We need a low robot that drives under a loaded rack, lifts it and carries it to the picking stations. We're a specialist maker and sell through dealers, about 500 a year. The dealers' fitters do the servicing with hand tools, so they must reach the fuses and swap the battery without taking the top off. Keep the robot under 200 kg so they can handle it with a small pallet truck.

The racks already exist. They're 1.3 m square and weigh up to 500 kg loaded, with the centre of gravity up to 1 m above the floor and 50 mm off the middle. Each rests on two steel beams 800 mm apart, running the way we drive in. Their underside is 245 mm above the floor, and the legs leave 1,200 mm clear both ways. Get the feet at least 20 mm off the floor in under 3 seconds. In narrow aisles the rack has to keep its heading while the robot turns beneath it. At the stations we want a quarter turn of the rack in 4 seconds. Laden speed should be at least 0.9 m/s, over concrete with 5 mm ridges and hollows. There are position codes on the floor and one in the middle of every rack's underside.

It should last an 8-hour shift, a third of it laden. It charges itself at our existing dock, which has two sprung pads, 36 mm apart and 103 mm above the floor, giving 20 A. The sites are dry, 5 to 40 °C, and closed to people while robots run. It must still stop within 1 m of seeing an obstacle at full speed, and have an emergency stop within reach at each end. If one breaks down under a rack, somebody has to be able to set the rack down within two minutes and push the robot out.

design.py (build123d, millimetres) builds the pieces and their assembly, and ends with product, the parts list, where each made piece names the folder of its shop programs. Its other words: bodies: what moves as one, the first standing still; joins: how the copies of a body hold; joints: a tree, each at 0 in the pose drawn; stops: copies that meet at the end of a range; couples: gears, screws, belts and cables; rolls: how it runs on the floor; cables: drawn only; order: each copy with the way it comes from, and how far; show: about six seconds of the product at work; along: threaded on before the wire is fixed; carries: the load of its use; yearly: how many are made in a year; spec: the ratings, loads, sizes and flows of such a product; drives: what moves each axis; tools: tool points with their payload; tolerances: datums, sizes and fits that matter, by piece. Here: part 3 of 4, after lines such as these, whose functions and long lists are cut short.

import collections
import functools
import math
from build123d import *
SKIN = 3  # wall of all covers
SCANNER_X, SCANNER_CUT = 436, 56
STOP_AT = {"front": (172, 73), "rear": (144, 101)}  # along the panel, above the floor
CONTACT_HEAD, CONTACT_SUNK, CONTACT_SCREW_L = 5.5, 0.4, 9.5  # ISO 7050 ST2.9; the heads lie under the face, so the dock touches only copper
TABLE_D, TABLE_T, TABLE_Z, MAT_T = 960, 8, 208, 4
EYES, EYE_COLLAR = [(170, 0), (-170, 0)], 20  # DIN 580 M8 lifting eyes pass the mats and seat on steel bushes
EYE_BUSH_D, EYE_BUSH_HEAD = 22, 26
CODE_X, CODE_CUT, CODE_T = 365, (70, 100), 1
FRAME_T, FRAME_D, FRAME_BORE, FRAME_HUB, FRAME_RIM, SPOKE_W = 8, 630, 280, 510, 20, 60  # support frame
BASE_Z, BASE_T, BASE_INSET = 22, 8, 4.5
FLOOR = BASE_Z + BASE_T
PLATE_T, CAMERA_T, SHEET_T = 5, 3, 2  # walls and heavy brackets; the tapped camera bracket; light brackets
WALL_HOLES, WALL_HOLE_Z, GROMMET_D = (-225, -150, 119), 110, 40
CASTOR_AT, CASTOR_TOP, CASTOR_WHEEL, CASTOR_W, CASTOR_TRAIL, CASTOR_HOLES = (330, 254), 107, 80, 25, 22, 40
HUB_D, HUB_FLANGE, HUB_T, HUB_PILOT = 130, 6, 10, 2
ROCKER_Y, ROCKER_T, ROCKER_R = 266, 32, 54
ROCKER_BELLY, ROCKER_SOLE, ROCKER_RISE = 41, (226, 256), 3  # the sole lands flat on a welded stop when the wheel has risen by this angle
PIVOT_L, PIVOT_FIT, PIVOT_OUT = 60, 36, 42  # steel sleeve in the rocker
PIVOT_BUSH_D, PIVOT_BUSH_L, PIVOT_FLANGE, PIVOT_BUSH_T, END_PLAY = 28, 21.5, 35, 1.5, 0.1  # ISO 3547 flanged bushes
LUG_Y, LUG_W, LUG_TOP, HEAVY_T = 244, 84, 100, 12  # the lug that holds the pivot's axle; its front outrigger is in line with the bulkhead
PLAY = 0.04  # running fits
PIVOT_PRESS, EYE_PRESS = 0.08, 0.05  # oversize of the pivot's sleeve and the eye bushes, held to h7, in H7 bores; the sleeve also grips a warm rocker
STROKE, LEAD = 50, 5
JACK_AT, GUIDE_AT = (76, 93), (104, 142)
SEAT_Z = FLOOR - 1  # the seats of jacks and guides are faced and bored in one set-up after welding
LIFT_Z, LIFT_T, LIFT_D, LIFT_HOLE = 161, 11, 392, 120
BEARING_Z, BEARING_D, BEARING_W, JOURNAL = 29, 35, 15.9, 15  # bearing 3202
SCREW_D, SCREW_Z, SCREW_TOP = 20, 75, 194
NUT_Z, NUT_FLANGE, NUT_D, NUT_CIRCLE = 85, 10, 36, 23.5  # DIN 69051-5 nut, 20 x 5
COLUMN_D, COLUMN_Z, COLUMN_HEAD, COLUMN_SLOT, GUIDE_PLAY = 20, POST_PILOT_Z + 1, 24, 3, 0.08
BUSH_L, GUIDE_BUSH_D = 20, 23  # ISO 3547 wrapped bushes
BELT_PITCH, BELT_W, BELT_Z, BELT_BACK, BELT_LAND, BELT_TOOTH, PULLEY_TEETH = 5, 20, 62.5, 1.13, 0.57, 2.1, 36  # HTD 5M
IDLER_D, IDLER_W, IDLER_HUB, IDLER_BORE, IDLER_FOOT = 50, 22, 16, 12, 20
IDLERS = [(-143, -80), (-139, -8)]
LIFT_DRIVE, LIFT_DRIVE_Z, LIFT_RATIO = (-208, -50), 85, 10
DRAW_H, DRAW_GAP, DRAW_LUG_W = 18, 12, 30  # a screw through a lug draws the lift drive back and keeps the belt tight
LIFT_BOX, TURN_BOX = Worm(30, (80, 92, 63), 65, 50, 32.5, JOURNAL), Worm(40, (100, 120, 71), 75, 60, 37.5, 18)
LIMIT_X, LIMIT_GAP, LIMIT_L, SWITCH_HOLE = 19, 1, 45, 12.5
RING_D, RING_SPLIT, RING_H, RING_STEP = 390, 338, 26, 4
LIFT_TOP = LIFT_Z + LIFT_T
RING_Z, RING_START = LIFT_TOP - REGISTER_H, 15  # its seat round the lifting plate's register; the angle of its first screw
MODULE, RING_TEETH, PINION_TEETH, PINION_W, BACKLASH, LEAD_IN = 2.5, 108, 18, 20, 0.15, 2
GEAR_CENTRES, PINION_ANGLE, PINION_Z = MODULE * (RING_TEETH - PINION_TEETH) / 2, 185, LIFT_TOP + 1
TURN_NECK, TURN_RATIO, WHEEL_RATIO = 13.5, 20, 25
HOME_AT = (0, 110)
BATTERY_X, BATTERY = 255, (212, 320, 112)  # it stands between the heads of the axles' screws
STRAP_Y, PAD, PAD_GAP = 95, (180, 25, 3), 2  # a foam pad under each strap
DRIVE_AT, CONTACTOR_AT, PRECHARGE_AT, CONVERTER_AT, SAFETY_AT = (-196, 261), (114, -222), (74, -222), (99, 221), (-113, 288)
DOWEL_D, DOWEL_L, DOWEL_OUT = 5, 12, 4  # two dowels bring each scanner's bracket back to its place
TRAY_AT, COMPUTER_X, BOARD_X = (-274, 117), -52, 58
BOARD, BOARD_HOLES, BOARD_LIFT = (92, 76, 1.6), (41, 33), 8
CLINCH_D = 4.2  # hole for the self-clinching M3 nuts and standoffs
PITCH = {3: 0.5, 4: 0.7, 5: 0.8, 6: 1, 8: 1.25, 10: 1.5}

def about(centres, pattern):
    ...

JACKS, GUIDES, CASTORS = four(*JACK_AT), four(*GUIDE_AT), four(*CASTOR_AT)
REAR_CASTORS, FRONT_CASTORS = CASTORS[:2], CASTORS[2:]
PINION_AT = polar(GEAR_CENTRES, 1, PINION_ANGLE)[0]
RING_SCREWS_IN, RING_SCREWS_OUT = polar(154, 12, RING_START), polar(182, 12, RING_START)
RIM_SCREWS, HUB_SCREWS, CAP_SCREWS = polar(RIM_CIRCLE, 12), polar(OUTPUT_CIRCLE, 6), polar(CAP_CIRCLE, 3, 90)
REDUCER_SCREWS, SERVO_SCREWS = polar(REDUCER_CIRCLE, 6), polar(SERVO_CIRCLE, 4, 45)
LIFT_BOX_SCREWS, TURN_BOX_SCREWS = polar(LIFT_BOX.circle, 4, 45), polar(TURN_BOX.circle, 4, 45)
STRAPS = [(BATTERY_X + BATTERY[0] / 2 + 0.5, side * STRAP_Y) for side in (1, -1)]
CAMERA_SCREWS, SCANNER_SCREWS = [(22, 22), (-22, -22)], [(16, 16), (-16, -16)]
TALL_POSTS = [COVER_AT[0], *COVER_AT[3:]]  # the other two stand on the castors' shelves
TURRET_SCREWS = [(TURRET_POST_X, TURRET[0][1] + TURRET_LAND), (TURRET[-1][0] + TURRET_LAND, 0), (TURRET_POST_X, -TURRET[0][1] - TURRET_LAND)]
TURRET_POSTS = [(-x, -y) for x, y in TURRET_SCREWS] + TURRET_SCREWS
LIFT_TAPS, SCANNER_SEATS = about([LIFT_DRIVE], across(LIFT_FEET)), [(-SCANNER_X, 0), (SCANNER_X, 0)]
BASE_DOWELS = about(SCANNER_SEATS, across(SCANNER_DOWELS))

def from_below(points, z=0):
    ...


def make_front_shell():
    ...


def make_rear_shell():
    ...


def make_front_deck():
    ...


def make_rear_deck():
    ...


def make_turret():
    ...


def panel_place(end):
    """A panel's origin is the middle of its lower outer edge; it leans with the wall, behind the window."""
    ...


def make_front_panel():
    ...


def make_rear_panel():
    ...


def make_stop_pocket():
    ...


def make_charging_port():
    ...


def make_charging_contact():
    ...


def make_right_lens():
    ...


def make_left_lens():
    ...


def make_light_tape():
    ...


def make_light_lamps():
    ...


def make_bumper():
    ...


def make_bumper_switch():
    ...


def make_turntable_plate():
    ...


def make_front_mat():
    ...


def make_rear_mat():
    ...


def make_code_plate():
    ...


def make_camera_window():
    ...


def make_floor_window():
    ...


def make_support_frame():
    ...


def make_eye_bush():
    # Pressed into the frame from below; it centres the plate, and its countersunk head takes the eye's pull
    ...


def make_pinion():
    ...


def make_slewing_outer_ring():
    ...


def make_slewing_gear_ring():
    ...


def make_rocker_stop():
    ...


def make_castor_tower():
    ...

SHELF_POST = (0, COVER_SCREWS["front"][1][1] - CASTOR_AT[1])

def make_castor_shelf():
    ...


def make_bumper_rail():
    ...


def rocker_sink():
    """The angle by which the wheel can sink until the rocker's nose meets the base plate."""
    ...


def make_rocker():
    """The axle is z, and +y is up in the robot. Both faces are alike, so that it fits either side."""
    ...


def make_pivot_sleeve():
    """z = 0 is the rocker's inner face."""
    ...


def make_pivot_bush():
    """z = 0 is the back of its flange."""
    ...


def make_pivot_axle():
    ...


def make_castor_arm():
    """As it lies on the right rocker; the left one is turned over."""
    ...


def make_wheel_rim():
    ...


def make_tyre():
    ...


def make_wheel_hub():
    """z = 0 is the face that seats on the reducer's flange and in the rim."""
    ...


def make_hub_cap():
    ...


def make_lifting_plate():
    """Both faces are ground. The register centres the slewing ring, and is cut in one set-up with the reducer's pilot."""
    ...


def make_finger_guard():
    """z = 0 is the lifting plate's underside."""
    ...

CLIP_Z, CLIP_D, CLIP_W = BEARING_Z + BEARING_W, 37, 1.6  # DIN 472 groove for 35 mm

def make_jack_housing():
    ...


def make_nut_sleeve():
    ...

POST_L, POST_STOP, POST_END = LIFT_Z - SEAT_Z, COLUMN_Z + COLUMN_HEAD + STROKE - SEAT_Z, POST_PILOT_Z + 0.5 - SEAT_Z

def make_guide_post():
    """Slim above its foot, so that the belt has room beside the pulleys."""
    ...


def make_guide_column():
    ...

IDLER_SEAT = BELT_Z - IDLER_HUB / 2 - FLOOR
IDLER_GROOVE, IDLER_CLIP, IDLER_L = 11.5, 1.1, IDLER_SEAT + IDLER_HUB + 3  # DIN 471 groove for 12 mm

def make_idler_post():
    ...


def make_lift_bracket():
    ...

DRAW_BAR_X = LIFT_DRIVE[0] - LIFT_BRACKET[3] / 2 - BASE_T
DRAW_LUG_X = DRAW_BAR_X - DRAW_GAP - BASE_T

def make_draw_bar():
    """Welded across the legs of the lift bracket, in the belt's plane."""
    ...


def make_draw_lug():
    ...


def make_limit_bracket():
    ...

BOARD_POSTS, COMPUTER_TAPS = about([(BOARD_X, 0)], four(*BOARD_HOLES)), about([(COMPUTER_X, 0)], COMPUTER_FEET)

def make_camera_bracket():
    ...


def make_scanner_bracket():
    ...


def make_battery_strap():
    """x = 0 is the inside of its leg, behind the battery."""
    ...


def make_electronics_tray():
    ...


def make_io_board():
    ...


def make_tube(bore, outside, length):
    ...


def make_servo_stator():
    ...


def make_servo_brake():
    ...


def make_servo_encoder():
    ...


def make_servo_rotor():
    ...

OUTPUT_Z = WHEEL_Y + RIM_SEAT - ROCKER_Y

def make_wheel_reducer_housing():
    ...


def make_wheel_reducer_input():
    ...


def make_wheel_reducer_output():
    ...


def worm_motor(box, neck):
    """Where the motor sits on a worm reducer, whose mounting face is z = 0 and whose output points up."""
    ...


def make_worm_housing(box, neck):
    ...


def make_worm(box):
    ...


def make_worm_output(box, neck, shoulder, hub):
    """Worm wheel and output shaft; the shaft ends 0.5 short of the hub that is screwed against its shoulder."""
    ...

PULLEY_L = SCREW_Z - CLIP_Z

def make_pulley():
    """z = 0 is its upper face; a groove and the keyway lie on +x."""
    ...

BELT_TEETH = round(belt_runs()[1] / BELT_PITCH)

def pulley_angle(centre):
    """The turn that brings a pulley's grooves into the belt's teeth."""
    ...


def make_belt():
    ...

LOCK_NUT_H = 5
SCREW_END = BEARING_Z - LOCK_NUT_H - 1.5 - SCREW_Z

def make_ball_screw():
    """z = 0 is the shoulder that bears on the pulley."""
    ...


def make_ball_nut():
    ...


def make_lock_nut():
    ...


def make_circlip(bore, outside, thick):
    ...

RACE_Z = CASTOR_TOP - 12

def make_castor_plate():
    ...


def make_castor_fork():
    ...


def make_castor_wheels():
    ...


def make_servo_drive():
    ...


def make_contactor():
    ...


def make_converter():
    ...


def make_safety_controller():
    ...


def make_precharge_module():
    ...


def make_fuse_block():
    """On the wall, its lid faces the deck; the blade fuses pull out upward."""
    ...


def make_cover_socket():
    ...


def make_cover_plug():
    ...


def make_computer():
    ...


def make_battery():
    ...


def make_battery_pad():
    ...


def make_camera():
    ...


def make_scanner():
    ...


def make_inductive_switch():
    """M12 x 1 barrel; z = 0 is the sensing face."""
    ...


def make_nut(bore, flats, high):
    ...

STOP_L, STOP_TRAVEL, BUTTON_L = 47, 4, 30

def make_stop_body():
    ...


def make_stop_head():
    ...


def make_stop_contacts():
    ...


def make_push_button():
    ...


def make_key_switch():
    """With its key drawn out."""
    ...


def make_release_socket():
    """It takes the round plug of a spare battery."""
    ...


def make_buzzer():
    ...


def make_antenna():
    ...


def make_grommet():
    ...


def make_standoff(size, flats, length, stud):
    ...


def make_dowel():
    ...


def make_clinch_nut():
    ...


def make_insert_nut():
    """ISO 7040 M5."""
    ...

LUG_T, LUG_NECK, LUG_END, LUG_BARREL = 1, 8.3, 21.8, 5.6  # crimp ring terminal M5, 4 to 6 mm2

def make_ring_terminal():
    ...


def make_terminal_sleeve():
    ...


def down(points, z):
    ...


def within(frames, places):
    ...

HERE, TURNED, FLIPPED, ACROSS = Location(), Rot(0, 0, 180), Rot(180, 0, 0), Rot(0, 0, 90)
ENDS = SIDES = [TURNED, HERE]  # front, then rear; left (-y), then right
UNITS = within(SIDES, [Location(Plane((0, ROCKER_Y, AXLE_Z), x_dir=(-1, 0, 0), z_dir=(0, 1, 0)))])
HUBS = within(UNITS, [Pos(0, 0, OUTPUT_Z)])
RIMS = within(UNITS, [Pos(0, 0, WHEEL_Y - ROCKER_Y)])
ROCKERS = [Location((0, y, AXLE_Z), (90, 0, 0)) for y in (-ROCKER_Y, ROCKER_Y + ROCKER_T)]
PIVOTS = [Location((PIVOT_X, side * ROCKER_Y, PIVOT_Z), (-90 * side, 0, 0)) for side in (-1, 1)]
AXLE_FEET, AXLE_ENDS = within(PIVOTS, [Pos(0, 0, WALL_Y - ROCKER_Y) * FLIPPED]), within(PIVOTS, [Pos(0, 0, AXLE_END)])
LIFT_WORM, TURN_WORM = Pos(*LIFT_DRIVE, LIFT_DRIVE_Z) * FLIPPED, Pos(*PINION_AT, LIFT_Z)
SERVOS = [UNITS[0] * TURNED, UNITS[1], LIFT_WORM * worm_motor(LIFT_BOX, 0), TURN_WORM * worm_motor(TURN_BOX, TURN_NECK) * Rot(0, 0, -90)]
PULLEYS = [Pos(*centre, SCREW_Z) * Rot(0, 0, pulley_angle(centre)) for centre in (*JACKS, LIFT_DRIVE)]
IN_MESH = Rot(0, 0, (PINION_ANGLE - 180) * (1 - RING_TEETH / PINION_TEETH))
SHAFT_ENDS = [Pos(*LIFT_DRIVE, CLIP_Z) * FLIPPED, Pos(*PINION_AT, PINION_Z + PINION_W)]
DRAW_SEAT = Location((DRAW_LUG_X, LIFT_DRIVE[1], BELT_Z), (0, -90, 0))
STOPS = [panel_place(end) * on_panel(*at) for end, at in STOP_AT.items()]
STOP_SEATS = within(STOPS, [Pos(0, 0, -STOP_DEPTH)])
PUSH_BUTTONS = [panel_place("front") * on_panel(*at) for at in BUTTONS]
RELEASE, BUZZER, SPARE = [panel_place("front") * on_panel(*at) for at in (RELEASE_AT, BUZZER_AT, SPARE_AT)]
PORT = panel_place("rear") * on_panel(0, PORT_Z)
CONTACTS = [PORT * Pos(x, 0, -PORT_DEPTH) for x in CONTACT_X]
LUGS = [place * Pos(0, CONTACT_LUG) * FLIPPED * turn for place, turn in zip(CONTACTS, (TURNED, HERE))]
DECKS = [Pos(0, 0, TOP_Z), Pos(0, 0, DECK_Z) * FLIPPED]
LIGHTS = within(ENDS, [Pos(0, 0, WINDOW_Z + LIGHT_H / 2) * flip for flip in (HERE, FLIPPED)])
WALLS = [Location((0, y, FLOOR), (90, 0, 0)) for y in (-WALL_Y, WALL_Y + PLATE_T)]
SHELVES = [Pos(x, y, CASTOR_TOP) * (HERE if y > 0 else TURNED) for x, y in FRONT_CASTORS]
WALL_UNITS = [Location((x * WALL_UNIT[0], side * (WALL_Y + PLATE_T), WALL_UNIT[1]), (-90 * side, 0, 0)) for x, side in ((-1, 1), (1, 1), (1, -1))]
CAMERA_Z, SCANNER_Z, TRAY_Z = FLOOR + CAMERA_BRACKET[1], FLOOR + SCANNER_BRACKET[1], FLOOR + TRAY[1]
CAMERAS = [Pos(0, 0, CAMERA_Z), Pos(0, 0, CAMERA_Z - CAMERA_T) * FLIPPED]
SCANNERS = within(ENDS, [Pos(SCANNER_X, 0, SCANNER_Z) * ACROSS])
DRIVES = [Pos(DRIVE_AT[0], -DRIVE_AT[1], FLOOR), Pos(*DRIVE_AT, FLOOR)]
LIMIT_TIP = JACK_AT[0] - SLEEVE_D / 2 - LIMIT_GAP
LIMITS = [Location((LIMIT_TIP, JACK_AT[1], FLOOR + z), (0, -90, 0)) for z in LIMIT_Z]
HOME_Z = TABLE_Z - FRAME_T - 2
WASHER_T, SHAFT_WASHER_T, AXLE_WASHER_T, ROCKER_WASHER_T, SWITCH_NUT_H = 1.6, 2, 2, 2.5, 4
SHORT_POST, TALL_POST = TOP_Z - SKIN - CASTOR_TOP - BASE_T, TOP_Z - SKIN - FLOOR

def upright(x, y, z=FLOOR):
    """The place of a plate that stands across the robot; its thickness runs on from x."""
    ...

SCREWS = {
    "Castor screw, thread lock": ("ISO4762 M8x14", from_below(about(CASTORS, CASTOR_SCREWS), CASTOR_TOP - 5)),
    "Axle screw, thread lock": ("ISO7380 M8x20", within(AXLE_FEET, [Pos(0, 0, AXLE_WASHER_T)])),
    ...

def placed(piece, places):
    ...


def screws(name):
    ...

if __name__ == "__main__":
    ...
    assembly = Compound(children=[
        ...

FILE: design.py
        *placed(make_rocker_stop(), down([(sum(ROCKER_SOLE) / 2, side * (ROCKER_Y + ROCKER_T / 2)) for side in (-1, 1)], FLOOR)),  # Rocker stop
        upright(DRAW_LUG_X, LIFT_DRIVE[1]) * make_draw_lug(),  # Draw lug-1
        *placed(make_castor_tower(), down(FRONT_CASTORS, FLOOR)),  # Castor tower
        *placed(make_castor_shelf(), SHELVES),  # Castor shelf
        *placed(make_bumper_rail(), within(ENDS, [Pos(0, 0, FLOOR)])),  # Bumper rail
        *placed(make_grommet(), within(WALLS, down([(x, WALL_HOLE_Z - FLOOR) for x in WALL_HOLES], 0))),  # Grommet
        *placed(make_castor_plate(), down(CASTORS, 0)),  # Castor plate
        *placed(make_castor_fork(), down(CASTORS, 0)),  # Castor fork
        *placed(make_castor_wheels(), within(down(CASTORS, 0), [Location((CASTOR_TRAIL, 0, CASTOR_WHEEL / 2), (90, 0, 0))])),  # Castor wheels
        # drive units
        *placed(make_pivot_axle(), PIVOTS),  # Pivot axle
        *placed(make_tube(8.4, 24, AXLE_WASHER_T), AXLE_FEET),  # Axle washer
        *placed(make_tube(10.5, 30, ROCKER_WASHER_T), AXLE_ENDS),  # Rocker washer
        *placed(make_rocker(), ROCKERS),  # Rocker
        *placed(make_pivot_sleeve(), PIVOTS),  # Pivot sleeve
        *placed(make_pivot_bush(), within(PIVOTS, [FLIPPED * ACROSS, Pos(0, 0, PIVOT_L) * ACROSS])),  # Pivot bush
        *placed(make_castor_arm(), [Pos(0, 0, CASTOR_TOP + HEAVY_T) * FLIPPED, Pos(0, 0, CASTOR_TOP)]),  # Castor arm
        *placed(make_wheel_reducer_housing(), UNITS),  # Wheel reducer housing
        *placed(make_wheel_reducer_input(), SERVOS[:2]),  # Wheel reducer sun
        *placed(make_wheel_reducer_output(), UNITS),  # Wheel reducer output
        *placed(make_servo_stator(), SERVOS),  # Servo motor stator
        *placed(make_servo_rotor(), SERVOS),  # Servo motor rotor
        *placed(make_servo_brake(), SERVOS),  # Servo brake
        *placed(make_servo_encoder(), SERVOS),  # Servo encoder
        *placed(make_wheel_hub(), HUBS),  # Wheel hub
        *placed(make_wheel_rim(), RIMS),  # Wheel rim
        *placed(make_tyre(), RIMS),  # Tyre
        *placed(make_hub_cap(), within(HUBS, [Pos(0, 0, HUB_T)])),  # Hub cap
        # lift
        *placed(make_jack_housing(), down(JACKS, SEAT_Z)),  # Jack housing
        *placed(make_tube(21.4 + PLAY, BEARING_D, BEARING_W), down(JACKS, BEARING_Z)),  # Jack bearing outer ring
        *placed(make_tube(JOURNAL, 21.4, BEARING_W), down(JACKS, BEARING_Z)),  # Jack bearing inner ring
        *placed(make_circlip(30, CLIP_D, 1.5), down(JACKS, CLIP_Z)),  # Jack circlip
        *placed(make_lock_nut(), down(JACKS, BEARING_Z - LOCK_NUT_H)),  # Lock nut
        *placed(make_ball_screw(), PULLEYS[:4]),  # Ball screw
        *placed(make_ball_nut(), down(JACKS, NUT_Z)),  # Ball nut
        *placed(make_nut_sleeve(), down(JACKS, NUT_Z + NUT_FLANGE)),  # Nut sleeve
        *placed(make_pulley(), PULLEYS),  # Pulley
        Pos(0, 0, BELT_Z) * make_belt(),  # Timing belt-1
        *placed(make_idler_post(), down(IDLERS, FLOOR)),  # Idler post
        *placed(make_tube(IDLER_BORE, IDLER_FOOT + 0.5, IDLER_HUB), down(IDLERS, FLOOR + IDLER_SEAT)),  # Idler inner ring
        *placed(make_tube(IDLER_FOOT + 0.5 + PLAY, IDLER_D, IDLER_W), down(IDLERS, BELT_Z - IDLER_W / 2)),  # Idler roller
        *placed(make_circlip(IDLER_GROOVE, 16.5, 1), down(IDLERS, FLOOR + IDLER_SEAT + IDLER_HUB)),  # Idler circlip
        Pos(*LIFT_DRIVE, FLOOR) * ACROSS * make_lift_bracket(),  # Lift bracket-1
        upright(DRAW_BAR_X, LIFT_DRIVE[1], BELT_Z - DRAW_H / 2) * make_draw_bar(),  # Draw bar-1
        *placed(make_tube(6.4, 12, WASHER_T), [*down(LIFT_TAPS, FLOOR + PLATE_T), DRAW_SEAT]),  # Lift bracket washer
        LIFT_WORM * make_worm_housing(LIFT_BOX, 0),  # Lift reducer housing-1
        SERVOS[2] * make_worm(LIFT_BOX),  # Lift reducer worm-1
        LIFT_WORM * Rot(0, 0, -pulley_angle(LIFT_DRIVE)) * make_worm_output(LIFT_BOX, 0, LIFT_DRIVE_Z - SCREW_Z, PULLEY_L),  # Lift reducer output-1
        *placed(make_tube(6.6, 22, SHAFT_WASHER_T), SHAFT_ENDS),  # Shaft washer
        *placed(make_guide_post(), down(GUIDES, SEAT_Z)),  # Guide post
        *placed(make_tube(COLUMN_D, GUIDE_BUSH_D, BUSH_L), [Pos(x, y, z) for x, y in GUIDES for z in (SEAT_Z + POST_STOP + 1, LIFT_Z - BUSH_L - 1)]),  # Guide bush
        *placed(make_guide_column(), down(GUIDES, COLUMN_Z)),  # Guide column
        Pos(0, 0, LIFT_Z) * make_lifting_plate(),  # Lifting plate-1
        Pos(0, 0, LIFT_Z) * make_finger_guard(),  # Finger guard-1
        Pos(LIMIT_X, JACK_AT[1], FLOOR) * make_limit_bracket(),  # Limit bracket-1
        *placed(make_inductive_switch(), LIMITS),  # Limit switch
        Pos(*HOME_AT, HOME_Z) * FLIPPED * make_inductive_switch(),  # Home switch-1
        *placed(make_nut(12, 17, SWITCH_NUT_H), [*within(LIMITS, [Pos(0, 0, LIMIT_TIP - LIMIT_X + z) for z in (-SWITCH_NUT_H, SHEET_T)]), *[Pos(*HOME_AT, z) for z in (LIFT_TOP, LIFT_Z - SWITCH_NUT_H)]]),  # Switch nut
        # turntable
        TURN_WORM * make_worm_housing(TURN_BOX, TURN_NECK),  # Turn reducer housing-1
        SERVOS[3] * make_worm(TURN_BOX),  # Turn reducer worm-1
        TURN_WORM * IN_MESH * make_worm_output(TURN_BOX, TURN_NECK, PINION_Z - LIFT_Z, PINION_W),  # Turn reducer output-1
        Pos(*PINION_AT, PINION_Z) * IN_MESH * make_pinion(),  # Pinion-1
        Pos(0, 0, RING_Z) * make_slewing_outer_ring(),  # Slewing bearing outer ring-1
        Pos(0, 0, RING_Z + RING_STEP) * make_slewing_gear_ring(),  # Slewing bearing gear ring-1
        Pos(0, 0, TABLE_Z - FRAME_T) * make_support_frame(),  # Support frame-1
        *placed(make_eye_bush(), down(EYES, TABLE_Z - FRAME_T)),  # Eye bush
        Pos(0, 0, TABLE_Z) * make_turntable_plate(),  # Turntable plate-1
        Pos(0, 0, TABLE_Z + TABLE_T) * TURNED * make_front_mat(),  # Front mat-1
        Pos(0, 0, TABLE_Z + TABLE_T) * make_rear_mat(),  # Rear mat-1
        Pos(-CODE_X, 0, TABLE_Z + TABLE_T) * make_code_plate(),  # Code plate-1
        Pos(0, 0, TABLE_Z + TABLE_T) * make_camera_window(),  # Camera window-1
        # electrics
        Pos(BATTERY_X, 0, FLOOR) * make_battery(),  # Battery-1

        *placed(make_battery_strap(), down(STRAPS, FLOOR)),  # Battery strap
        *placed(make_battery_pad(), down([(BATTERY_X, STRAP_Y), (BATTERY_X, -STRAP_Y)], FLOOR + BATTERY[2] + PAD_GAP)),  # Battery pad
        *placed(make_servo_drive(), DRIVES),  # Servo drive
        Pos(*CONTACTOR_AT, FLOOR) * make_contactor(),  # Contactor-1
        WALL_UNITS[2] * make_fuse_block(),  # Fuse block-1
        Pos(*CONVERTER_AT, FLOOR) * make_converter(),  # Converter-1
        Pos(*PRECHARGE_AT, FLOOR) * ACROSS * make_precharge_module(),  # Precharge module-1
        Pos(*SAFETY_AT, FLOOR) * make_safety_controller(),  # Safety controller-1
        *placed(make_cover_socket(), WALL_UNITS[:2]),  # Cover socket
        *placed(make_cover_plug(), WALL_UNITS[:2]),  # Cover plug
        Pos(*TRAY_AT, FLOOR) * make_electronics_tray(),  # Electronics tray-1
        Pos(*TRAY_AT, TRAY_Z) * Pos(COMPUTER_X, 0) * make_computer(),  # Computer-1
        *placed(make_clinch_nut(), from_below(about([TRAY_AT], COMPUTER_TAPS), TRAY_Z - SHEET_T)),  # Clinch nut
        *placed(make_tube(3, CLINCH_D, SHEET_T + BOARD_LIFT), down(about([TRAY_AT], BOARD_POSTS), TRAY_Z - SHEET_T)),  # Board standoff
        Pos(*TRAY_AT, TRAY_Z + BOARD_LIFT) * Pos(BOARD_X, 0) * make_io_board(),  # IO board-1
        Pos(0, 0, FLOOR) * ACROSS * make_camera_bracket(),  # Camera bracket-1
        Pos(0, 0, FLOOR) * make_floor_window(),  # Floor window-1
        *placed(make_camera(), CAMERAS),  # Code camera
        *placed(make_scanner_bracket(), within(ENDS, [Pos(SCANNER_X, 0, FLOOR) * ACROSS])),  # Scanner bracket
        *placed(make_dowel(), down(BASE_DOWELS, FLOOR + DOWEL_OUT - DOWEL_L)),  # Scanner dowel
        *placed(make_scanner(), SCANNERS),  # Laser scanner
        Pos(*CASTORS[3], CASTOR_TOP + BASE_T) * make_antenna(),  # Antenna-1
        # covers
        *placed(make_standoff(5, 10, SHORT_POST, 7), within(SHELVES, [Pos(*SHELF_POST, BASE_T)])),  # Short cover post
        *placed(make_standoff(5, 10, TALL_POST, 7), down(TALL_POSTS + TURRET_POSTS, FLOOR)),  # Tall cover post
        TURNED * make_front_shell(),  # Front shell-1
        HERE * make_rear_shell(),  # Rear shell-1
        *placed(make_front_deck(), within([TURNED], DECKS)),  # Front deck
        *placed(make_rear_deck(), DECKS),  # Rear deck
        *placed(make_turret(), ENDS),  # Turret half
        panel_place("front") * make_front_panel(),  # Front panel-1
        panel_place("rear") * make_rear_panel(),  # Rear panel-1
        *placed(make_stop_pocket(), STOPS),  # Stop pocket
        *placed(make_stop_body(), STOP_SEATS),  # Emergency stop body
        *placed(make_stop_head(), STOP_SEATS),  # Emergency stop head
        *placed(make_nut(22, 26, 6), within(STOP_SEATS, [Pos(0, 0, -SKIN - 6)])),  # Emergency stop nut
        *placed(make_stop_contacts(), STOP_SEATS),  # Emergency stop contacts
        *placed(make_push_button(), PUSH_BUTTONS),  # Push button
        RELEASE * make_key_switch(),  # Brake release key switch-1
        BUZZER * make_buzzer(),  # Buzzer-1
        SPARE * make_release_socket(),  # Release socket-1
        *placed(make_nut(16, 19, 2.5), within([*PUSH_BUTTONS, RELEASE, BUZZER, SPARE], [Pos(0, 0, -SKIN - 2.58)])),  # Button nut
        PORT * make_charging_port(),  # Charging port-1
        *placed(make_charging_contact(), CONTACTS),  # Charging contact
        *placed(make_ring_terminal(), LUGS),  # Ring terminal
        *placed(make_terminal_sleeve(), LUGS),  # Ring terminal sleeve
        *placed(make_insert_nut(), within(LUGS, [Pos(0, 0, LUG_T)])),  # Terminal nut
        *placed(make_right_lens(), ENDS),  # Right lens
        *placed(make_left_lens(), ENDS),  # Left lens
        *placed(make_light_tape(), LIGHTS),  # Light strip
        *placed(make_light_lamps(), LIGHTS),  # Light strip lamps
        *placed(make_bumper(), ENDS),  # Bumper
        *placed(make_bumper_switch(), ENDS),  # Bumper switch
        # screws
        *screws("Castor screw, thread lock"),  # Castor screw, thread lock
        *screws("Axle screw, thread lock"),  # Axle screw, thread lock
        *screws("Rocker screw, thread lock"),  # Rocker screw, thread lock
        *screws("Arm screw, thread lock"),  # Arm screw, thread lock
        *screws("Draw screw, thread lock"),  # Draw screw, thread lock
        *screws("Lift bracket screw, thread lock"),  # Lift bracket screw, thread lock
        *screws("Bracket screw, thread lock"),  # Bracket screw, thread lock
        *screws("Unit screw, thread lock"),  # Unit screw, thread lock
        *screws("Wall screw, thread lock"),  # Wall screw, thread lock
        *screws("Housing screw, thread lock"),  # Housing screw, thread lock
        *screws("Foot screw, thread lock"),  # Foot screw, thread lock
        *screws("Reducer screw, thread lock"),  # Reducer screw, thread lock
        *screws("Servo screw, thread lock"),  # Servo screw, thread lock
        *screws("Hub screw, thread lock"),  # Hub screw, thread lock
        *screws("Rim screw, thread lock"),  # Rim screw, thread lock
        *screws("Cap screw, thread lock"),  # Cap screw, thread lock
        *screws("Ball nut screw, thread lock"),  # Ball nut screw, thread lock
        *screws("Sleeve screw, thread lock"),  # Sleeve screw, thread lock
        *screws("Column screw, thread lock"),  # Column screw, thread lock
        *screws("Guard screw, thread lock"),  # Guard screw, thread lock
        *screws("Lift reducer screw, thread lock"),  # Lift reducer screw, thread lock
        *screws("Turn reducer screw, thread lock"),  # Turn reducer screw, thread lock
        *screws("Shaft screw, thread lock"),  # Shaft screw, thread lock
        *screws("Ring screw, thread lock"),  # Ring screw, thread lock
        *screws("Frame screw, thread lock"),  # Frame screw, thread lock
        *screws("Turntable screw, thread lock"),  # Turntable screw, thread lock
        *screws("Cover screw, nylon patch"),  # Cover screw, nylon patch
        *screws("Turret screw, nylon patch"),  # Turret screw, nylon patch
        *screws("Camera screw, thread lock"),  # Camera screw, thread lock
        *screws("Scanner screw, nylon patch"),  # Scanner screw, nylon patch
        *screws("Computer screw, thread lock"),  # Computer screw, thread lock
        *screws("Board screw, thread lock"),  # Board screw, thread lock
        *screws("Contact screw"),  # Contact screw
        *screws("Terminal screw"),  # Terminal screw
    ])


# ---------------------------------------------------------------- product
def n(piece, *numbers):
    """Copies of a piece by their numbers."""
    return [f"{piece}-{k}" for k in numbers]


def lot(piece, size, *which):
    """The copies of a piece that comes in lots of one size: lot 1, lot 2 and so on."""
    return [f"{piece}-{(k - 1) * size + i + 1}" for k in which for i in range(size)]


def each(screw):
    return lot(screw, len(SCREWS[screw][1]), 1)


def same(k, *pieces):
    return [f"{piece}-{k}" for piece in pieces]


def made(name, material, finish):
    return {name: {"folder": name.lower().replace(" ", "_"), "material": material, "finish": finish}}


def bought(name, unit, material, finish, grams, threads=(), **more):
    return {name: {"bought": unit, "material": material, "finish": finish, "grams": grams, **({"threads": list(threads)} if threads else {}), **more}}


def thread(male, d, start, end, pitch=None):
    return {"male": male, "d": d, "pitch": pitch or PITCH[d], "from": list(start), "to": list(end)}


def taps(d, points, z, depth, frame=HERE):
    return [thread(False, d, (frame * Pos(x, y, z)).position, (frame * Pos(x, y, z - depth)).position) for x, y in points]


def axial(male, d, low, high, pitch=None):
    return [thread(male, d, (0, 0, low), (0, 0, high), pitch)]


def fit(d, z, size):
    """The tolerance of a turned diameter at height z."""
    return {"at": [d / 2, 0, z], "size": size}


def put(copies, way=(0, 0, 1), travel=150):
    return {"put": [copies] if isinstance(copies, str) else copies, "from": [round(v, 4) for v in way], "travel": travel}


def group(name, *steps):
    return {"group": name, "steps": list(steps)}


def first(*copies):
    return {"put": list(copies)}


def axis_of(place, sign=1):
    return [sign * v for v in Plane(place).z_dir]


UP, UNDER = (0, 0, 1), (0, 0, -1)
STEEL, FRAME_STEEL, FREE_STEEL, ALUMINIUM = "mild steel S235", "structural steel S355", "free-cutting steel 11SMnPb30", "aluminium 6061-T6"
SILVER, BLACK, CHASSIS, SMOKED = "#8e9cae paint", "#25272a plastic", "#3a3e44 paint", "#2c3036 clear"
SERVO = "servo motor 48 V 400 W, 1.27 N m, 3000 rpm, 60 mm flange, with 17-bit absolute encoder and 1.5 N m holding brake"
WHEEL_REDUCER = "planetary wheel reducer 25:1, 90 N m, 5 kN radial, flange output in paired taper roller bearings, lip seal"
LIFT_REDUCER, TURN_REDUCER = [f"worm reducer, {box.centres} mm centres, {ratio}:1, {torque} N m, sealed, keyed output shaft {box.shaft}"
                              for box, ratio, torque in ((LIFT_BOX, LIFT_RATIO, 18), (TURN_BOX, TURN_RATIO, 39))]
BALL_SCREW = f"ball screw and nut 20 x 5, thread {SCREW_TOP - SCREW_Z} long, keyed end, 15.2 kN"
SLEWING = "four-point slewing bearing 390 x 266 x 30, 108 inner teeth module 2.5, hardened, lip seals, static 180 kN"
CASTOR = "twin-wheel swivel castor, top plate 100 x 100, 80 x 25 polyurethane, 350 kg"
CONNECTOR = "keyed rectangular connector, 24 poles, 24 V, latched"
BEARING, IDLER = "double-row angular contact ball bearing 3202-2RS, 15 x 35 x 15.9", "belt idler with two sealed ball bearings, 12 x 50 x 22"
TERMINAL = "crimp ring terminal M5, yellow, 4-6 mm2"
STOP = "emergency stop button 22 mm, 30 mm low head, twist release, 3 NC"
SWITCH, LIGHT = "inductive proximity switch M12 x 1, 4 mm range, 24 V, PNP, for steel only", "flexible LED strip 24 V 1.5 W, 15 blue lamps"

PIECES = {
    **made("Base plate", FRAME_STEEL, CHASSIS), **made("Chassis wall", FRAME_STEEL, CHASSIS), **made("Chassis rib", FRAME_STEEL, CHASSIS),
    **made("Castor tower", STEEL, CHASSIS), **made("Castor shelf", STEEL, CHASSIS), **made("Bumper rail", STEEL, CHASSIS),
    **made("Bulkhead", FRAME_STEEL, CHASSIS), **made("Outrigger", FRAME_STEEL, CHASSIS), **made("Pivot lug", FRAME_STEEL, CHASSIS), **made("Draw lug", STEEL, CHASSIS),
    **made("Rocker stop", FRAME_STEEL, CHASSIS),
    **made("Pivot axle", "steel C45", "bright steel"), **made("Pivot sleeve", FREE_STEEL, "blackened steel"), **made("Castor arm", FRAME_STEEL, "zinc steel"),
    **made("Draw bar", STEEL, "zinc steel"), **made("Finger guard", STEEL, "#26282a paint"), **made("Eye bush", FREE_STEEL, "blackened steel"),
    **made("Rocker", ALUMINIUM, "aluminium"), **made("Wheel hub", ALUMINIUM, "#26282a paint"), **made("Wheel rim", STEEL, "blackened steel"),
    **made("Tyre", "rubber NBR", "#26241f plastic"), **made("Hub cap", STEEL, "#26282a paint"),
    **made("Jack housing", FREE_STEEL, "blackened steel"), **made("Nut sleeve", ALUMINIUM, "aluminium"), **made("Idler post", FREE_STEEL, "blackened steel"),
    **made("Lift bracket", STEEL, "zinc steel"), **made("Guide post", ALUMINIUM, "aluminium"), **made("Guide column", "steel C45", "bright steel"),
    **made("Lifting plate", STEEL, "blackened steel"), **made("Limit bracket", STEEL, "zinc steel"), **made("Pinion", "alloy steel 42CrMo4", "blackened steel"),
    **made("Support frame", "structural steel S700MC", "#26282a paint"), **made("Turntable plate", ALUMINIUM, "#26282a paint"),
    **made("Front mat", "rubber NBR", "#424446 plastic"), **made("Rear mat", "rubber NBR", "#424446 plastic"),
    **made("Code plate", "ABS", "white plastic"), **made("Camera window", "acrylic", "clear"), **made("Floor window", "acrylic", "clear"),
    **made("Battery strap", STEEL, "zinc steel"), **made("Electronics tray", "aluminium 5052-H32", "aluminium"), **made("IO board", "FR4", "green plastic"),
    **made("Camera bracket", STEEL, "zinc steel"), **made("Scanner bracket", STEEL, "zinc steel"),
    **made("Front shell", "ABS", SILVER), **made("Rear shell", "ABS", SILVER), **made("Turret half", "ABS", SILVER),
    **made("Front deck", "ABS", "#2f3236 plastic"), **made("Rear deck", "ABS", "#2f3236 plastic"), **made("Front panel", "ABS", BLACK), **made("Rear panel", "ABS", BLACK),
    **made("Stop pocket", "ABS", "black plastic"), **made("Charging port", "ABS", "black plastic"), **made("Charging contact", "copper", "nickel"),
    **made("Right lens", "acrylic", SMOKED), **made("Left lens", "acrylic", SMOKED), **made("Bumper", "rubber EPDM", "black rubber"),
    **bought("Grommet", "rubber grommet for a 40 mm hole in 5 mm plate", "rubber", "black rubber", 5),
    **bought("Castor plate", CASTOR, "steel", "zinc steel", 620), **bought("Castor fork", CASTOR, "steel", "zinc steel", 740),
    **bought("Castor wheels", CASTOR, "polyurethane", "#2e2f31 plastic", 680),
    **bought("Pivot bush", "flanged composite bush 25 x 28 x 21.5, flange 35", "mild steel strip with sintered bronze and PTFE lining", "tin-plated steel", 24), **bought("Guide bush", "wrapped composite bush 20 x 23 x 20", "steel", "bronze", 15),
    **bought("Servo motor stator", SERVO, "aluminium", "black paint", 900), **bought("Servo motor rotor", SERVO, "steel", "bright steel", 380),
    **bought("Servo brake", SERVO, "steel", "grey steel", 380), **bought("Servo encoder", SERVO, "pa6", "#b02a22 plastic", 90),
    **bought("Wheel reducer housing", WHEEL_REDUCER, "steel", "grey steel", 1450, taps(5, SERVO_SCREWS, 12, 12)),
    **bought("Wheel reducer sun", WHEEL_REDUCER, "steel", "bright steel", 90),
    **bought("Wheel reducer output", WHEEL_REDUCER, "steel", "bright steel", 720, taps(6, HUB_SCREWS, OUTPUT_Z, 14)),
    **bought("Lift reducer housing", LIFT_REDUCER, "aluminium", "#2f5f9e paint", 820, taps(6, LIFT_BOX_SCREWS, 0, 16) + taps(5, SERVO_SCREWS, 12, 12, worm_motor(LIFT_BOX, 0))),
    **bought("Lift reducer worm", LIFT_REDUCER, "steel", "bright steel", 150),
    **bought("Lift reducer output", LIFT_REDUCER, "steel", "bright steel", 380, taps(6, [(0, 0)], LIFT_DRIVE_Z - CLIP_Z - 0.5, 15)),
    **bought("Turn reducer housing", TURN_REDUCER, "aluminium", "#2f5f9e paint", 1600, taps(6, TURN_BOX_SCREWS, 0, 16) + taps(5, SERVO_SCREWS, 12, 12, worm_motor(TURN_BOX, TURN_NECK))),
    **bought("Turn reducer worm", TURN_REDUCER, "steel", "bright steel", 170),
    **bought("Turn reducer output", TURN_REDUCER, "steel", "bright steel", 720, taps(6, [(0, 0)], PINION_Z + PINION_W - LIFT_Z - 0.5, 15)),
    **bought("Jack bearing outer ring", BEARING, "bearing steel", "bright steel", 48), **bought("Jack bearing inner ring", BEARING, "bearing steel", "bright steel", 20),
    **bought("Jack circlip", "internal circlip DIN 472 35 x 1.5", "spring steel", "blackened steel", 4, flexible=True),
    **bought("Idler circlip", "external circlip DIN 471 12 x 1", "spring steel", "blackened steel", 0.6, flexible=True),
    **bought("Lock nut", "self-locking bearing nut KM2, M15 x 1", "steel", "blackened steel", 10, axial(False, JOURNAL, 0, LOCK_NUT_H, 1)),
    **bought("Ball screw", BALL_SCREW, "bearing steel", "bright steel", 350, axial(True, JOURNAL, SCREW_END, SCREW_END + 9, 1)),
    **bought("Ball nut", BALL_SCREW, "bearing steel", "grey steel", 338),
    **bought("Pulley", "timing pulley HTD 5M, 36 teeth, 20 mm belt, bore 15, keyway", "aluminium", "aluminium", 160),
    **bought("Timing belt", f"timing belt HTD 5M, 20 wide, endless, {BELT_TEETH * BELT_PITCH} long, {BELT_TEETH} teeth", "rubber", "black rubber", 80, flexible=True),
    **bought("Idler inner ring", IDLER, "bearing steel", "bright steel", 27), **bought("Idler roller", IDLER, "steel", "bright steel", 240),
    **bought("Shaft washer", "extra large washer ISO 7094 M6, 22 x 2", "steel", "zinc steel", 5.4),
    **bought("Axle washer", "large washer ISO 7093 M8, 24 x 2", "steel", "zinc steel", 6.2), **bought("Rocker washer", "large washer ISO 7093 M10, 30 x 2.5", "steel", "zinc steel", 12),
    **bought("Limit switch", SWITCH, "brass", "nickel", 25, axial(True, 12, 0, LIMIT_L, 1)), **bought("Home switch", SWITCH, "brass", "nickel", 25, axial(True, 12, 0, LIMIT_L, 1)),
    **bought("Switch nut", "hex lock nut M12 x 1", "brass", "nickel", 4, axial(False, 12, 0, SWITCH_NUT_H, 1)),
    **bought("Slewing bearing outer ring", SLEWING, "alloy steel", "grey steel", 5600),
    **bought("Slewing bearing gear ring", SLEWING, "alloy steel", "bright steel", 6300, taps(8, RING_SCREWS_IN, RING_H, 20)),
    **bought("Battery", "LiFePO4 battery 48 V 30 Ah with BMS on CAN, thermistors, on-off input, a fused and switched charge input and a fused 24 V 2 A auxiliary output", "steel", "#2a4f86 paint", 13000),
    **bought("Battery pad", "self-adhesive foam strip 25 x 3, 180 long", "foam", "black rubber", 3),
    **bought("Servo drive", "two-axis servo drive 48 V, 15 A and 35 A peak an axis, quick-stop input, two-channel safe torque off, encoder outputs, brake outputs with release inputs, dynamic brake by jumper, CAN", "aluminium", "black paint", 650),
    **bought("Contactor", "DC contactor 48 V 100 A, 24 V coil with suppressor, mirror contact", "pa6", "black plastic", 220),
    **bought("Precharge module", "precharge module 48 V, 22 ohm resistor with timed relay", "aluminium", "aluminium", 55),
    **bought("Cover socket", CONNECTOR, "pa6", "grey plastic", 20), **bought("Cover plug", CONNECTOR, "pa6", "black plastic", 20),
    **bought("Fuse block", "fuse block 58 V with lid and minus link, blade fuses 30 A slow and 5 A", "pa6", "#b02a22 plastic", 45),
    **bought("Converter", "DC-DC converter 48 V to 24 V 150 W", "aluminium", "aluminium", 300),
    **bought("Safety controller", "safety controller 24 V 4 W, PL e, 24 inputs, two encoder inputs for speed and direction, four safe outputs with off-delay, ten signal outputs, CAN", "pa6", "yellow plastic", 320),
    **bought("Computer", "fanless vehicle computer 24 V 20 W with gyroscope, CAN, RS-485, four Ethernet ports and wireless LAN", "aluminium", "#4a5058 paint", 420),
    **bought("Code camera", "code camera 24 V 3 W with ring light, Ethernet", "aluminium", "black paint", 130),
    **bought("Laser scanner", "obstacle laser scanner 24 V 4 W, 270 degrees, 0.05 to 5 m, 16 field sets on four select inputs, stop, warning and ready outputs, Ethernet", "pc", "#17181a plastic", 130, taps(3, SCANNER_SCREWS, 7, 7)),
    **bought("Antenna", "wireless LAN antenna, M5 stud", "abs", "black plastic", 20, axial(True, 5, -6, 0)),
    "Board standoff": {"bought": "STANDOFF M3x10"}, "Clinch nut": {"bought": "CLINCH M3"}, "Lift bracket washer": {"bought": "ISO7089 M6"}, "Terminal nut": {"bought": "ISO7040 M5"},
    "Scanner dowel": {"bought": f"ISO2338 {DOWEL_D}x{DOWEL_L}"},
    **bought("Ring terminal", TERMINAL, "copper, tinned", "tin", 1.4), **bought("Ring terminal sleeve", TERMINAL, "pvc", "yellow plastic", 0.2),
    **bought("Short cover post", f"hexagon standoff M5 x {SHORT_POST}, male and female", "steel", "zinc steel", 23, axial(True, 5, -7, 0) + axial(False, 5, SHORT_POST - 12.5, SHORT_POST)),
    **bought("Tall cover post", f"hexagon standoff M5 x {TALL_POST}, male and female", "steel", "zinc steel", 80, axial(True, 5, -7, 0) + axial(False, 5, TALL_POST - 12.5, TALL_POST)),
    **bought("Emergency stop body", STOP, "pa6", "black plastic", 14, axial(True, 22, -14, 0, 1.5)), **bought("Emergency stop head", STOP, "pa6", "red plastic", 9),
    **bought("Emergency stop nut", STOP, "pa6", "grey plastic", 4, axial(False, 22, 0, 6, 1.5)), **bought("Emergency stop contacts", STOP, "pa6", "grey plastic", 28),
    **bought("Push button", "sealed 16 mm push button with plug, momentary, two poles, 24 V", "stainless steel", "stainless steel", 14, axial(True, 16, -16, 0, 1)),
    **bought("Brake release key switch", "16 mm key switch with plug, three positions, spring return from both sides, 2 NO and 2 NC, 24 V 3 A", "zinc", "black paint", 22, axial(True, 16, -16, 0, 1)),
    **bought("Buzzer", "16 mm panel buzzer with plug, 24 V 0.5 W, 85 dB", "pa6", "grey plastic", 8, axial(True, 16, -16, 0, 1)),
    **bought("Release socket", "16 mm panel socket for a round 24 V plug, two poles and a break contact, 2 A", "pa6", "grey plastic", 8, axial(True, 16, -16, 0, 1)),
    **bought("Button nut", "hex lock nut M16 x 1", "brass", "nickel", 2, axial(False, 16, 0, 2.5, 1)),
    **bought("Light strip", LIGHT, "polyimide", "black plastic", 2), **bought("Light strip lamps", LIGHT, "pc", "#cfe0ff plastic", 1),
    **bought("Bumper switch", "ribbon safety switch 10 x 2, 24 V, four wires", "pvc", "yellow plastic", 35),
    **{name: {"bought": size, **({"finish": "blackened steel"} if name.startswith(("Rim", "Cap", "Cover", "Turret")) else {"finish": "zinc steel"} if name.startswith("Terminal") else {})} for name, (size, _) in SCREWS.items()},
    **bought("Contact screw", f"countersunk tapping screw ISO 7050 ST2.9 x {CONTACT_SCREW_L}", "stainless steel", "stainless steel", 0.4, axial(True, 2.9, -CONTACT_SCREW_L, -1.7, -1.1)),
}

TOLERANCES = {
    "Pivot sleeve": {"features": [fit(PIVOT_FIT + PIVOT_PRESS, ROCKER_T / 2, "h7"), fit(PIVOT_BUSH_D, PIVOT_L / 2, "H7")]},
    "Eye bush": {"features": [fit(EYE_BUSH_D + EYE_PRESS, FRAME_T / 2, "h7")]},
    "Guide post": {"features": [fit(GUIDE_BUSH_D, POST_L - BUSH_L / 2, "H7")]},
}

SERVO_FIXED = ("Servo motor stator", "Servo brake", "Servo encoder")
SIDE_NAMES = {1: "left", 2: "right"}
FOUR = (1, 2, 3, 4)

BODIES = {
    "chassis": [],
    "lift": ["Lifting plate-1", *n("Nut sleeve", *FOUR), *n("Ball nut", *FOUR), *n("Guide column", *FOUR), *each("Ball nut screw, thread lock"), *each("Sleeve screw, thread lock"), *each("Column screw, thread lock"),
             "Slewing bearing outer ring-1", *each("Ring screw, thread lock"), "Turn reducer housing-1", *each("Turn reducer screw, thread lock"), *same(4, *SERVO_FIXED), *lot("Servo screw, thread lock", 4, 4),
             "Home switch-1", *n("Switch nut", 5, 6), "Finger guard-1", *each("Guard screw, thread lock")],
    "turntable": [*same(1, "Slewing bearing gear ring", "Support frame", "Turntable plate", "Front mat", "Rear mat", "Code plate", "Camera window"), *n("Eye bush", 1, 2), *each("Turntable screw, thread lock"), *each("Frame screw, thread lock")],
    "pinion": ["Pinion-1", "Turn reducer output-1", "Shaft washer-2", "Shaft screw, thread lock-2"],
    "turn rotor": ["Servo motor rotor-4", "Turn reducer worm-1"],
    "lift pulley": ["Pulley-5", "Lift reducer output-1", "Shaft washer-1", "Shaft screw, thread lock-1"],
    "lift rotor": ["Servo motor rotor-3", "Lift reducer worm-1"],
}
JOINTS = [
    {"name": "lift", "type": "slide", "on": "chassis", "moves": "lift", "at": [0, 0, LIFT_Z], "axis": UP, "range": [0, STROKE]},
    {"name": "turntable", "type": "hinge", "on": "lift", "moves": "turntable", "at": [0, 0, RING_Z + RING_H / 2], "axis": UP},
]


def hinge(name, on, at, axis):
    return {"name": name, "type": "hinge", "on": on, "moves": name, "at": list(at), "axis": list(axis)}


JOINTS += [hinge("pinion", "lift", (*PINION_AT, LIFT_Z), UP), hinge("turn rotor", "lift", SERVOS[3].position, (1, 0, 0)),
           hinge("lift pulley", "chassis", (*LIFT_DRIVE, LIFT_DRIVE_Z), UP), hinge("lift rotor", "chassis", SERVOS[2].position, (1, 0, 0))]
JOINT_STOPS = [{"joint": "lift", "at": 0, "between": ["Lifting plate-1", "Guide post-1"]}, {"joint": "lift", "at": STROKE, "between": ["Guide column-1", "Guide post-1"]}]
COUPLES = [
    {"follows": "pinion", "drive": "turntable", "ratio": RING_TEETH / PINION_TEETH, "between": ["Pinion-1", "Slewing bearing gear ring-1"]},
    {"follows": "turn rotor", "drive": "pinion", "ratio": TURN_RATIO, "between": ["Turn reducer worm-1", "Turn reducer output-1"], "unit": True},
    {"follows": "jack 1", "drive": "lift", "ratio": -360 / LEAD, "between": ["Ball screw-1", "Ball nut-1"], "unit": True},
    *[{"follows": f"jack {k}", "drive": "jack 1", "between": n("Pulley", k, 1), "belt": "Timing belt-1"} for k in (2, 3, 4)],
    # The belt isn't crossed: the idlers run on its back, and so turn the other way
    *[{"follows": f"idler {k}", "drive": "jack 1", "between": [f"Idler roller-{k}", "Pulley-1"], "belt": "Timing belt-1", "crossed": True} for k in (1, 2)],
    {"follows": "lift pulley", "drive": "jack 1", "between": n("Pulley", 5, 1), "belt": "Timing belt-1"},
    {"follows": "lift rotor", "drive": "lift pulley", "ratio": LIFT_RATIO, "between": ["Lift reducer worm-1", "Lift reducer output-1"], "unit": True},
]
# Each servo gives 1.27 N m. Wheel: 25:1 at 92%. Lift: 10:1, belt and 5 mm lead at 50%, 8 kN; the payload and the table weigh 5.5 kN.
# Turntable: 120:1 at 70%. The peaks are the current limits that are set in the drives.
DRIVEN = [
    {"joint": "lift", "by": same(3, "Servo motor stator", "Servo motor rotor"), "rated": 8000, "peak": 14000, "speed": 25, "brake": True},
    {"joint": "turntable", "by": same(4, "Servo motor stator", "Servo motor rotor"), "rated": 105, "peak": 210, "speed": 90, "brake": True},
]
REAR_CASTOR = {"left": 2, "right": 1}
ROCKER_RANGE = [-rocker_sink(), ROCKER_RISE]
for k, side in SIDE_NAMES.items():
    rocker, wheel, rotor = f"{side} rocker", f"{side} wheel", f"{side} rotor"
    BODIES[rocker] = [*same(k, "Rocker", "Pivot sleeve", "Castor arm", "Wheel reducer housing", *SERVO_FIXED), *lot("Pivot bush", 2, k), *lot("Arm screw, thread lock", 3, k),
                      *lot("Reducer screw, thread lock", 6, k), *lot("Servo screw, thread lock", 4, k), f"Castor plate-{REAR_CASTOR[side]}", *lot("Castor screw, thread lock", 4, REAR_CASTOR[side])]
    BODIES[wheel] = [*same(k, "Wheel reducer output", "Wheel hub", "Wheel rim", "Tyre", "Hub cap"), *lot("Hub screw, thread lock", 6, k), *lot("Rim screw, thread lock", 12, k), *lot("Cap screw, thread lock", 3, k)]
    BODIES[rotor] = same(k, "Servo motor rotor", "Wheel reducer sun")
    JOINTS += [{**hinge(rocker, "chassis", (PIVOTS[k - 1] * Pos(0, 0, PIVOT_L / 2)).position, (0, 1, 0)), "range": ROCKER_RANGE, "holds_by": "load"},
               hinge(wheel, rocker, HUBS[k - 1].position, (0, 1, 0)), hinge(rotor, rocker, UNITS[k - 1].position, (0, 1, 0))]
    JOINT_STOPS += [{"joint": rocker, "at": angle, "between": [f"Rocker-{k}", stop]} for angle, stop in zip(ROCKER_RANGE, ("Base plate-1", f"Rocker stop-{k}"))]
    COUPLES += [{"follows": rotor, "drive": wheel, "ratio": WHEEL_RATIO, "between": same(k, "Wheel reducer sun", "Wheel reducer output"), "unit": True}]
    DRIVEN += [{"joint": wheel, "by": same(k, "Servo motor stator", "Servo motor rotor"), "rated": 29, "peak": 70, "speed": 720, "brake": True}]
for k, (jack, (x, y), carrier) in enumerate(zip(JACKS, CASTORS, ("right rocker", "left rocker", "chassis", "chassis")), 1):
    BODIES[f"jack {k}"] = same(k, "Ball screw", "Pulley", "Jack bearing inner ring", "Lock nut")
    BODIES[f"castor swivel {k}"], BODIES[f"castor wheel {k}"] = [f"Castor fork-{k}"], [f"Castor wheels-{k}"]
    JOINTS += [hinge(f"jack {k}", "chassis", (*jack, BEARING_Z + BEARING_W / 2), UP), hinge(f"castor swivel {k}", carrier, (x, y, RACE_Z - 5), UP),
               hinge(f"castor wheel {k}", f"castor swivel {k}", (x + CASTOR_TRAIL, y, CASTOR_WHEEL / 2), (0, 1, 0))]
for k, idler in enumerate(IDLERS, 1):
    BODIES[f"idler {k}"] = [f"Idler roller-{k}"]
    JOINTS += [hinge(f"idler {k}", "chassis", (*idler, BELT_Z), UP)]
for k, (end, seat) in enumerate(zip(STOP_AT, STOP_SEATS), 1):
    BODIES[f"{end} stop button"] = [f"Emergency stop head-{k}"]
    JOINTS += [{"name": f"{end} stop button", "type": "slide", "on": "chassis", "moves": f"{end} stop button", "at": list(seat.position), "axis": axis_of(seat, -1), "range": [0, STOP_TRAVEL]}]

JOINS = [
    # MIG fillet welds
    *[[copy, "Base plate-1", "weld"] for copy in (*n("Castor tower", 1, 2), *n("Chassis wall", 1, 2), *n("Chassis rib", 1, 2), *n("Bumper rail", 1, 2), *n("Outrigger", *FOUR), *n("Pivot lug", 1, 2),
                                                 *n("Rocker stop", 1, 2), "Bulkhead-1", "Draw lug-1")],
    *[[copy, f"Chassis wall-{k}", "weld"] for k in (1, 2) for copy in (*n("Chassis rib", 1, 2), "Bulkhead-1", *lot("Outrigger", 2, k), f"Castor shelf-{k}")],
    *[[copy, f"Pivot lug-{k}", "weld"] for k in (1, 2) for copy in lot("Outrigger", 2, k)],
    *[[*same(k, "Castor shelf", "Castor tower"), "weld"] for k in (1, 2)], ["Draw bar-1", "Lift bracket-1", "weld"],
    *[[*same(k, "Pivot sleeve", "Rocker"), "press"] for k in (1, 2)], *[[copy, "Support frame-1", "press"] for copy in n("Eye bush", 1, 2)],
    # The grommets' lips spring out behind the wall.
    *[[copy, f"Chassis wall-{k}", "snap"] for k in (1, 2) for copy in lot("Grommet", len(WALL_HOLES), k)],
    # Wrapped bushes and dowels are sold oversize for their H7 bores, and clinch parts flow the sheet into a groove; all are drawn as fitted
    *[[copy, f"Pivot sleeve-{k}", "press"] for k in (1, 2) for copy in lot("Pivot bush", 2, k)],
    *[[copy, "Base plate-1", "press"] for copy in n("Scanner dowel", *FOUR)],
    *[[copy, f"Guide post-{k}", "press"] for k in FOUR for copy in lot("Guide bush", 2, k)],
    *[[copy, "Electronics tray-1", "press"] for copy in (*n("Clinch nut", *FOUR), *n("Board standoff", *FOUR))],
    *[[*same(k, "Tyre", "Wheel rim"), "overmould"] for k in (1, 2)],
    *[[*same(k, "Light strip lamps", "Light strip"), "solder"] for k in FOUR],
    # elastic adhesive
    *[[copy, "Turntable plate-1", "glue"] for copy in same(1, "Front mat", "Rear mat", "Code plate", "Camera window")],
    ["Charging port-1", "Rear panel-1", "glue"], ["Floor window-1", "Base plate-1", "glue"], *[[*same(k, "Battery pad", "Battery strap"), "glue"] for k in (1, 2)],
]
for k, end in ((1, "Front"), (2, "Rear")):
    JOINS += [*[[copy, f"{end} shell-1", "glue"] for copy in (f"{end} panel-1", *same(k, "Right lens", "Left lens", "Bumper"))],
              [f"Stop pocket-{k}", f"{end} panel-1", "glue"], [*same(k, "Bumper switch", "Bumper"), "glue"],
              *[[lamps, lens, "glue"] for lamps, lens in zip(lot("Light strip lamps", 2, k), same(k, "Right lens", "Left lens"))]]


def servo_steps(k):
    way = axis_of(SERVOS[k - 1], -1)
    return [put(same(k, "Servo motor rotor", *SERVO_FIXED), way, 60), put(lot("Servo screw, thread lock", 4, k), way, 160)]


def jack_steps(k):
    return [group(f"jack bearing {k}", first(f"Jack housing-{k}"), put(same(k, "Jack bearing outer ring", "Jack bearing inner ring"), UP, 30), put(f"Jack circlip-{k}", UP, 20)),
            group(f"jack {k}", first(*same(k, "Ball screw", "Ball nut")), put(f"Nut sleeve-{k}"), put(lot("Ball nut screw, thread lock", 4, k), UNDER, 90), put(f"Pulley-{k}", UNDER, 70),
                  put(f"@jack bearing {k}", UNDER, 40), put(f"Lock nut-{k}", UNDER, 20)),
            put(f"@jack {k}", UP, 200)]


def guide_steps(k):
    return [group(f"guide {k}", first(f"Guide post-{k}"), put(f"Guide bush-{2 * k - 1}", UP, 70), put(f"Guide bush-{2 * k}", UP, 30), put(f"Guide column-{k}", UNDER)), put(f"@guide {k}", UP, 200)]


def axle_steps(k):
    out, inward = axis_of(PIVOTS[k - 1]), axis_of(PIVOTS[k - 1], -1)
    return [put(f"Pivot axle-{k}", out, 110), put(f"Axle washer-{k}", inward, 20), put(f"Axle screw, thread lock-{k}", inward, 30)]


def drive_steps(k):
    out, inward = axis_of(UNITS[k - 1]), axis_of(UNITS[k - 1], -1)
    return [group(f"drive {k}", first(f"Rocker-{k}"), put(f"Pivot sleeve-{k}", out, 50), put(f"Pivot bush-{2 * k - 1}", inward, 30), put(f"Pivot bush-{2 * k}", out, 30),
                  put(same(k, "Wheel reducer housing", "Wheel reducer sun", "Wheel reducer output"), out, 50), put(lot("Reducer screw, thread lock", 6, k), out, 60), *servo_steps(k),
                  put(f"Castor arm-{k}", UP, 40), put(lot("Arm screw, thread lock", 3, k), UP, 40)),
            put(f"@drive {k}", out, 260), put(f"Rocker washer-{k}", out, 20), put(f"Rocker screw, thread lock-{k}", out, 30),
            # The tyre isn't pushed on: it comes from the mould on its rim
            group(f"wheel {k}", first(f"Wheel rim-{k}"), put(f"Tyre-{k}", out, 60), put(f"Wheel hub-{k}", out, 30), put(lot("Rim screw, thread lock", 12, k), out, 30)),
            put(f"@wheel {k}", out, 70), put(lot("Hub screw, thread lock", 6, k), out, 30), put(f"Hub cap-{k}", out, 20), put(lot("Cap screw, thread lock", 3, k), out, 20)]


def cover_steps(k, end):
    out, stop = (2 * k - 3, 0, 0), STOPS[k - 1]
    inward = [-v for v in out]
    front = zip((*n("Push button", 1, 2, 3), "Brake release key switch-1", "Buzzer-1", "Release socket-1"), (*PUSH_BUTTONS, RELEASE, BUZZER, SPARE))
    fittings = [step for i, (copy, place) in enumerate(front, 1) for step in (put(copy, axis_of(place), 40), put(f"Button nut-{i}", axis_of(place, -1), 40))] if k == 1 else [
        group("port", first("Charging port-1"), put(n("Charging contact", 1, 2), [-v for v in Plane(PORT).y_dir], 60), put(each("Contact screw"), axis_of(PORT), 30),
              put(each("Terminal screw"), axis_of(PORT), 30), *[put(same(i, "Ring terminal", "Ring terminal sleeve"), axis_of(PORT, -1), 20) for i in (1, 2)],
              put(n("Terminal nut", 1, 2), axis_of(PORT, -1), 20)),
        put("@port", axis_of(PORT, -1), 30)]
    lights = [step for i, lens in zip((2 * k - 1, 2 * k), same(k, "Right lens", "Left lens")) for way in [(LIGHTS[i - 1] * Pos(0.6, 0.8)).position - LIGHTS[i - 1].position]
              for step in (put(lens, way, 40), put(same(i, "Light strip", "Light strip lamps"), -way, 40))]
    return [group(f"panel {k}", first(f"{end} panel-1"), put(f"Stop pocket-{k}", axis_of(stop, -1), 30),
                  put(same(k, "Emergency stop body", "Emergency stop head"), axis_of(stop), 60), put(f"Emergency stop nut-{k}", axis_of(stop, -1), 30),
                  put(f"Emergency stop contacts-{k}", axis_of(stop, -1), 30), *fittings),
            group(f"bumper {k}", first(f"Bumper-{k}"), put(f"Bumper switch-{k}", inward, 400)),
            group(f"cover {k}", first(f"{end} shell-1"), *lights, put(f"@panel {k}", inward, 60), put(f"@bumper {k}", out, 400)),
            put(f"@cover {k}", UP, 200), put(f"Cover plug-{k}", (0, 1, 0), 15),
            put(f"Turret half-{k}", UP, 80), put(lot("Turret screw, nylon patch", len(TURRET_SCREWS), k), UP, 60),
            put(n(f"{end} deck", 1, 2), UP, 60), put(lot("Cover screw, nylon patch", 4, k), UP, 60)]


# In service the turntable stays on, and the lift may be dead and down. A hexagon key undoes a deck plate's two screws; it lifts 38 mm and slides out sideways.
# The fuses and the battery's plug lie just under the left rear plate. With both plates off and the cover's plug pulled, a shell slides off endwise.
# The battery is held by two screws behind it, and slides out once the dowelled scanner bracket and the post beside it are off.
BRACKET_SCREWS, HOUSING_COPIES = each("Bracket screw, thread lock"), each("Housing screw, thread lock")
ORDER = [
    first("Base plate-1"), put(n("Castor tower", 1, 2)), put(n("Bumper rail", 1, 2)), put([*n("Chassis rib", 1, 2), "Bulkhead-1", "Draw lug-1"]), put(n("Chassis wall", 1, 2)),
    put(n("Outrigger", *FOUR)), put(n("Pivot lug", 1, 2)), put(n("Rocker stop", 1, 2)), put(n("Castor shelf", 1, 2)), put(n("Scanner dowel", *FOUR), UP, 20),
    put(lot("Grommet", len(WALL_HOLES), 1), (0, 1, 0), 20), put(lot("Grommet", len(WALL_HOLES), 2), (0, -1, 0), 20),

    put(n("Cover socket", 1, 2), (0, 1, 0), 30), put(lot("Wall screw, thread lock", 2, 1, 2), (0, 1, 0), 30), put("Fuse block-1", (0, -1, 0), 30), put(lot("Wall screw, thread lock", 2, 3), (0, -1, 0), 40),
    *axle_steps(1), *axle_steps(2),
    *[step for k in FOUR for step in jack_steps(k)], put(HOUSING_COPIES[:16], UNDER, 30),
    # The endless belt isn't wound: it is laid slack over the jacks before drive, idlers and guides stand
    {"put": ["Timing belt-1"], "in_place": "wound"},
    group("lift drive", first("Lift bracket-1"), put("Draw bar-1", (-1, 0, 0), 20), put(same(1, "Lift reducer housing", "Lift reducer worm", "Lift reducer output"), UP, 60),
          put(each("Lift reducer screw, thread lock"), UNDER, 70), put("Pulley-5", UNDER, 60), put("Shaft washer-1", UNDER, 30), put("Shaft screw, thread lock-1", UNDER, 40), *servo_steps(3)),
    put("@lift drive"),
    put(n("Idler post", 1, 2)), put(each("Foot screw, thread lock"), UNDER, 30), *[put(same(k, "Idler inner ring", "Idler roller")) for k in (1, 2)], put(n("Idler circlip", 1, 2)),
    put("Lift bracket washer-5", (-1, 0, 0), 20), put(each("Draw screw, thread lock"), (-1, 0, 0), 45), put(n("Lift bracket washer", *FOUR)), put(each("Lift bracket screw, thread lock")),
    *[step for k in FOUR for step in guide_steps(k)], put(HOUSING_COPIES[16:], UNDER, 30),
    group("limits", first("Limit bracket-1"), put(n("Limit switch", 1, 2), (-1, 0, 0), 40), put(n("Switch nut", 1, 3), (1, 0, 0), 35), put(n("Switch nut", 2, 4), (-1, 0, 0), 35)),
    put("@limits"), put(BRACKET_SCREWS[-2:]),
    *drive_steps(1), *drive_steps(2),
    *[put(same(k, "Castor plate", "Castor fork", "Castor wheels"), UNDER, 120) for k in FOUR], put(each("Castor screw, thread lock"), UNDER, 120),
    group("cameras", first("Camera bracket-1"), put("Code camera-2", UNDER, 80), put(n("Camera screw, thread lock", 3, 4), UNDER, 80), put("Code camera-1", UP, 30), put(n("Camera screw, thread lock", 1, 2), UP, 60)),
    put("Floor window-1"), put("@cameras", UP, 200),
    *[step for k in (1, 2) for step in (group(f"scanner {k}", first(f"Scanner bracket-{k}"), put(f"Laser scanner-{k}", UP, 30), put(lot("Scanner screw, nylon patch", 2, k), UNDER, 100)), put(f"@scanner {k}"))],
    group("tray", first("Electronics tray-1"), put([*n("Clinch nut", *FOUR), *n("Board standoff", *FOUR)], UNDER, 30),
          put("Computer-1", UP, 30), put(each("Computer screw, thread lock"), UP, 60), put("IO board-1", UP, 30), put(each("Board screw, thread lock"), UP, 30)),
    put("@tray"), put("Battery-1"),
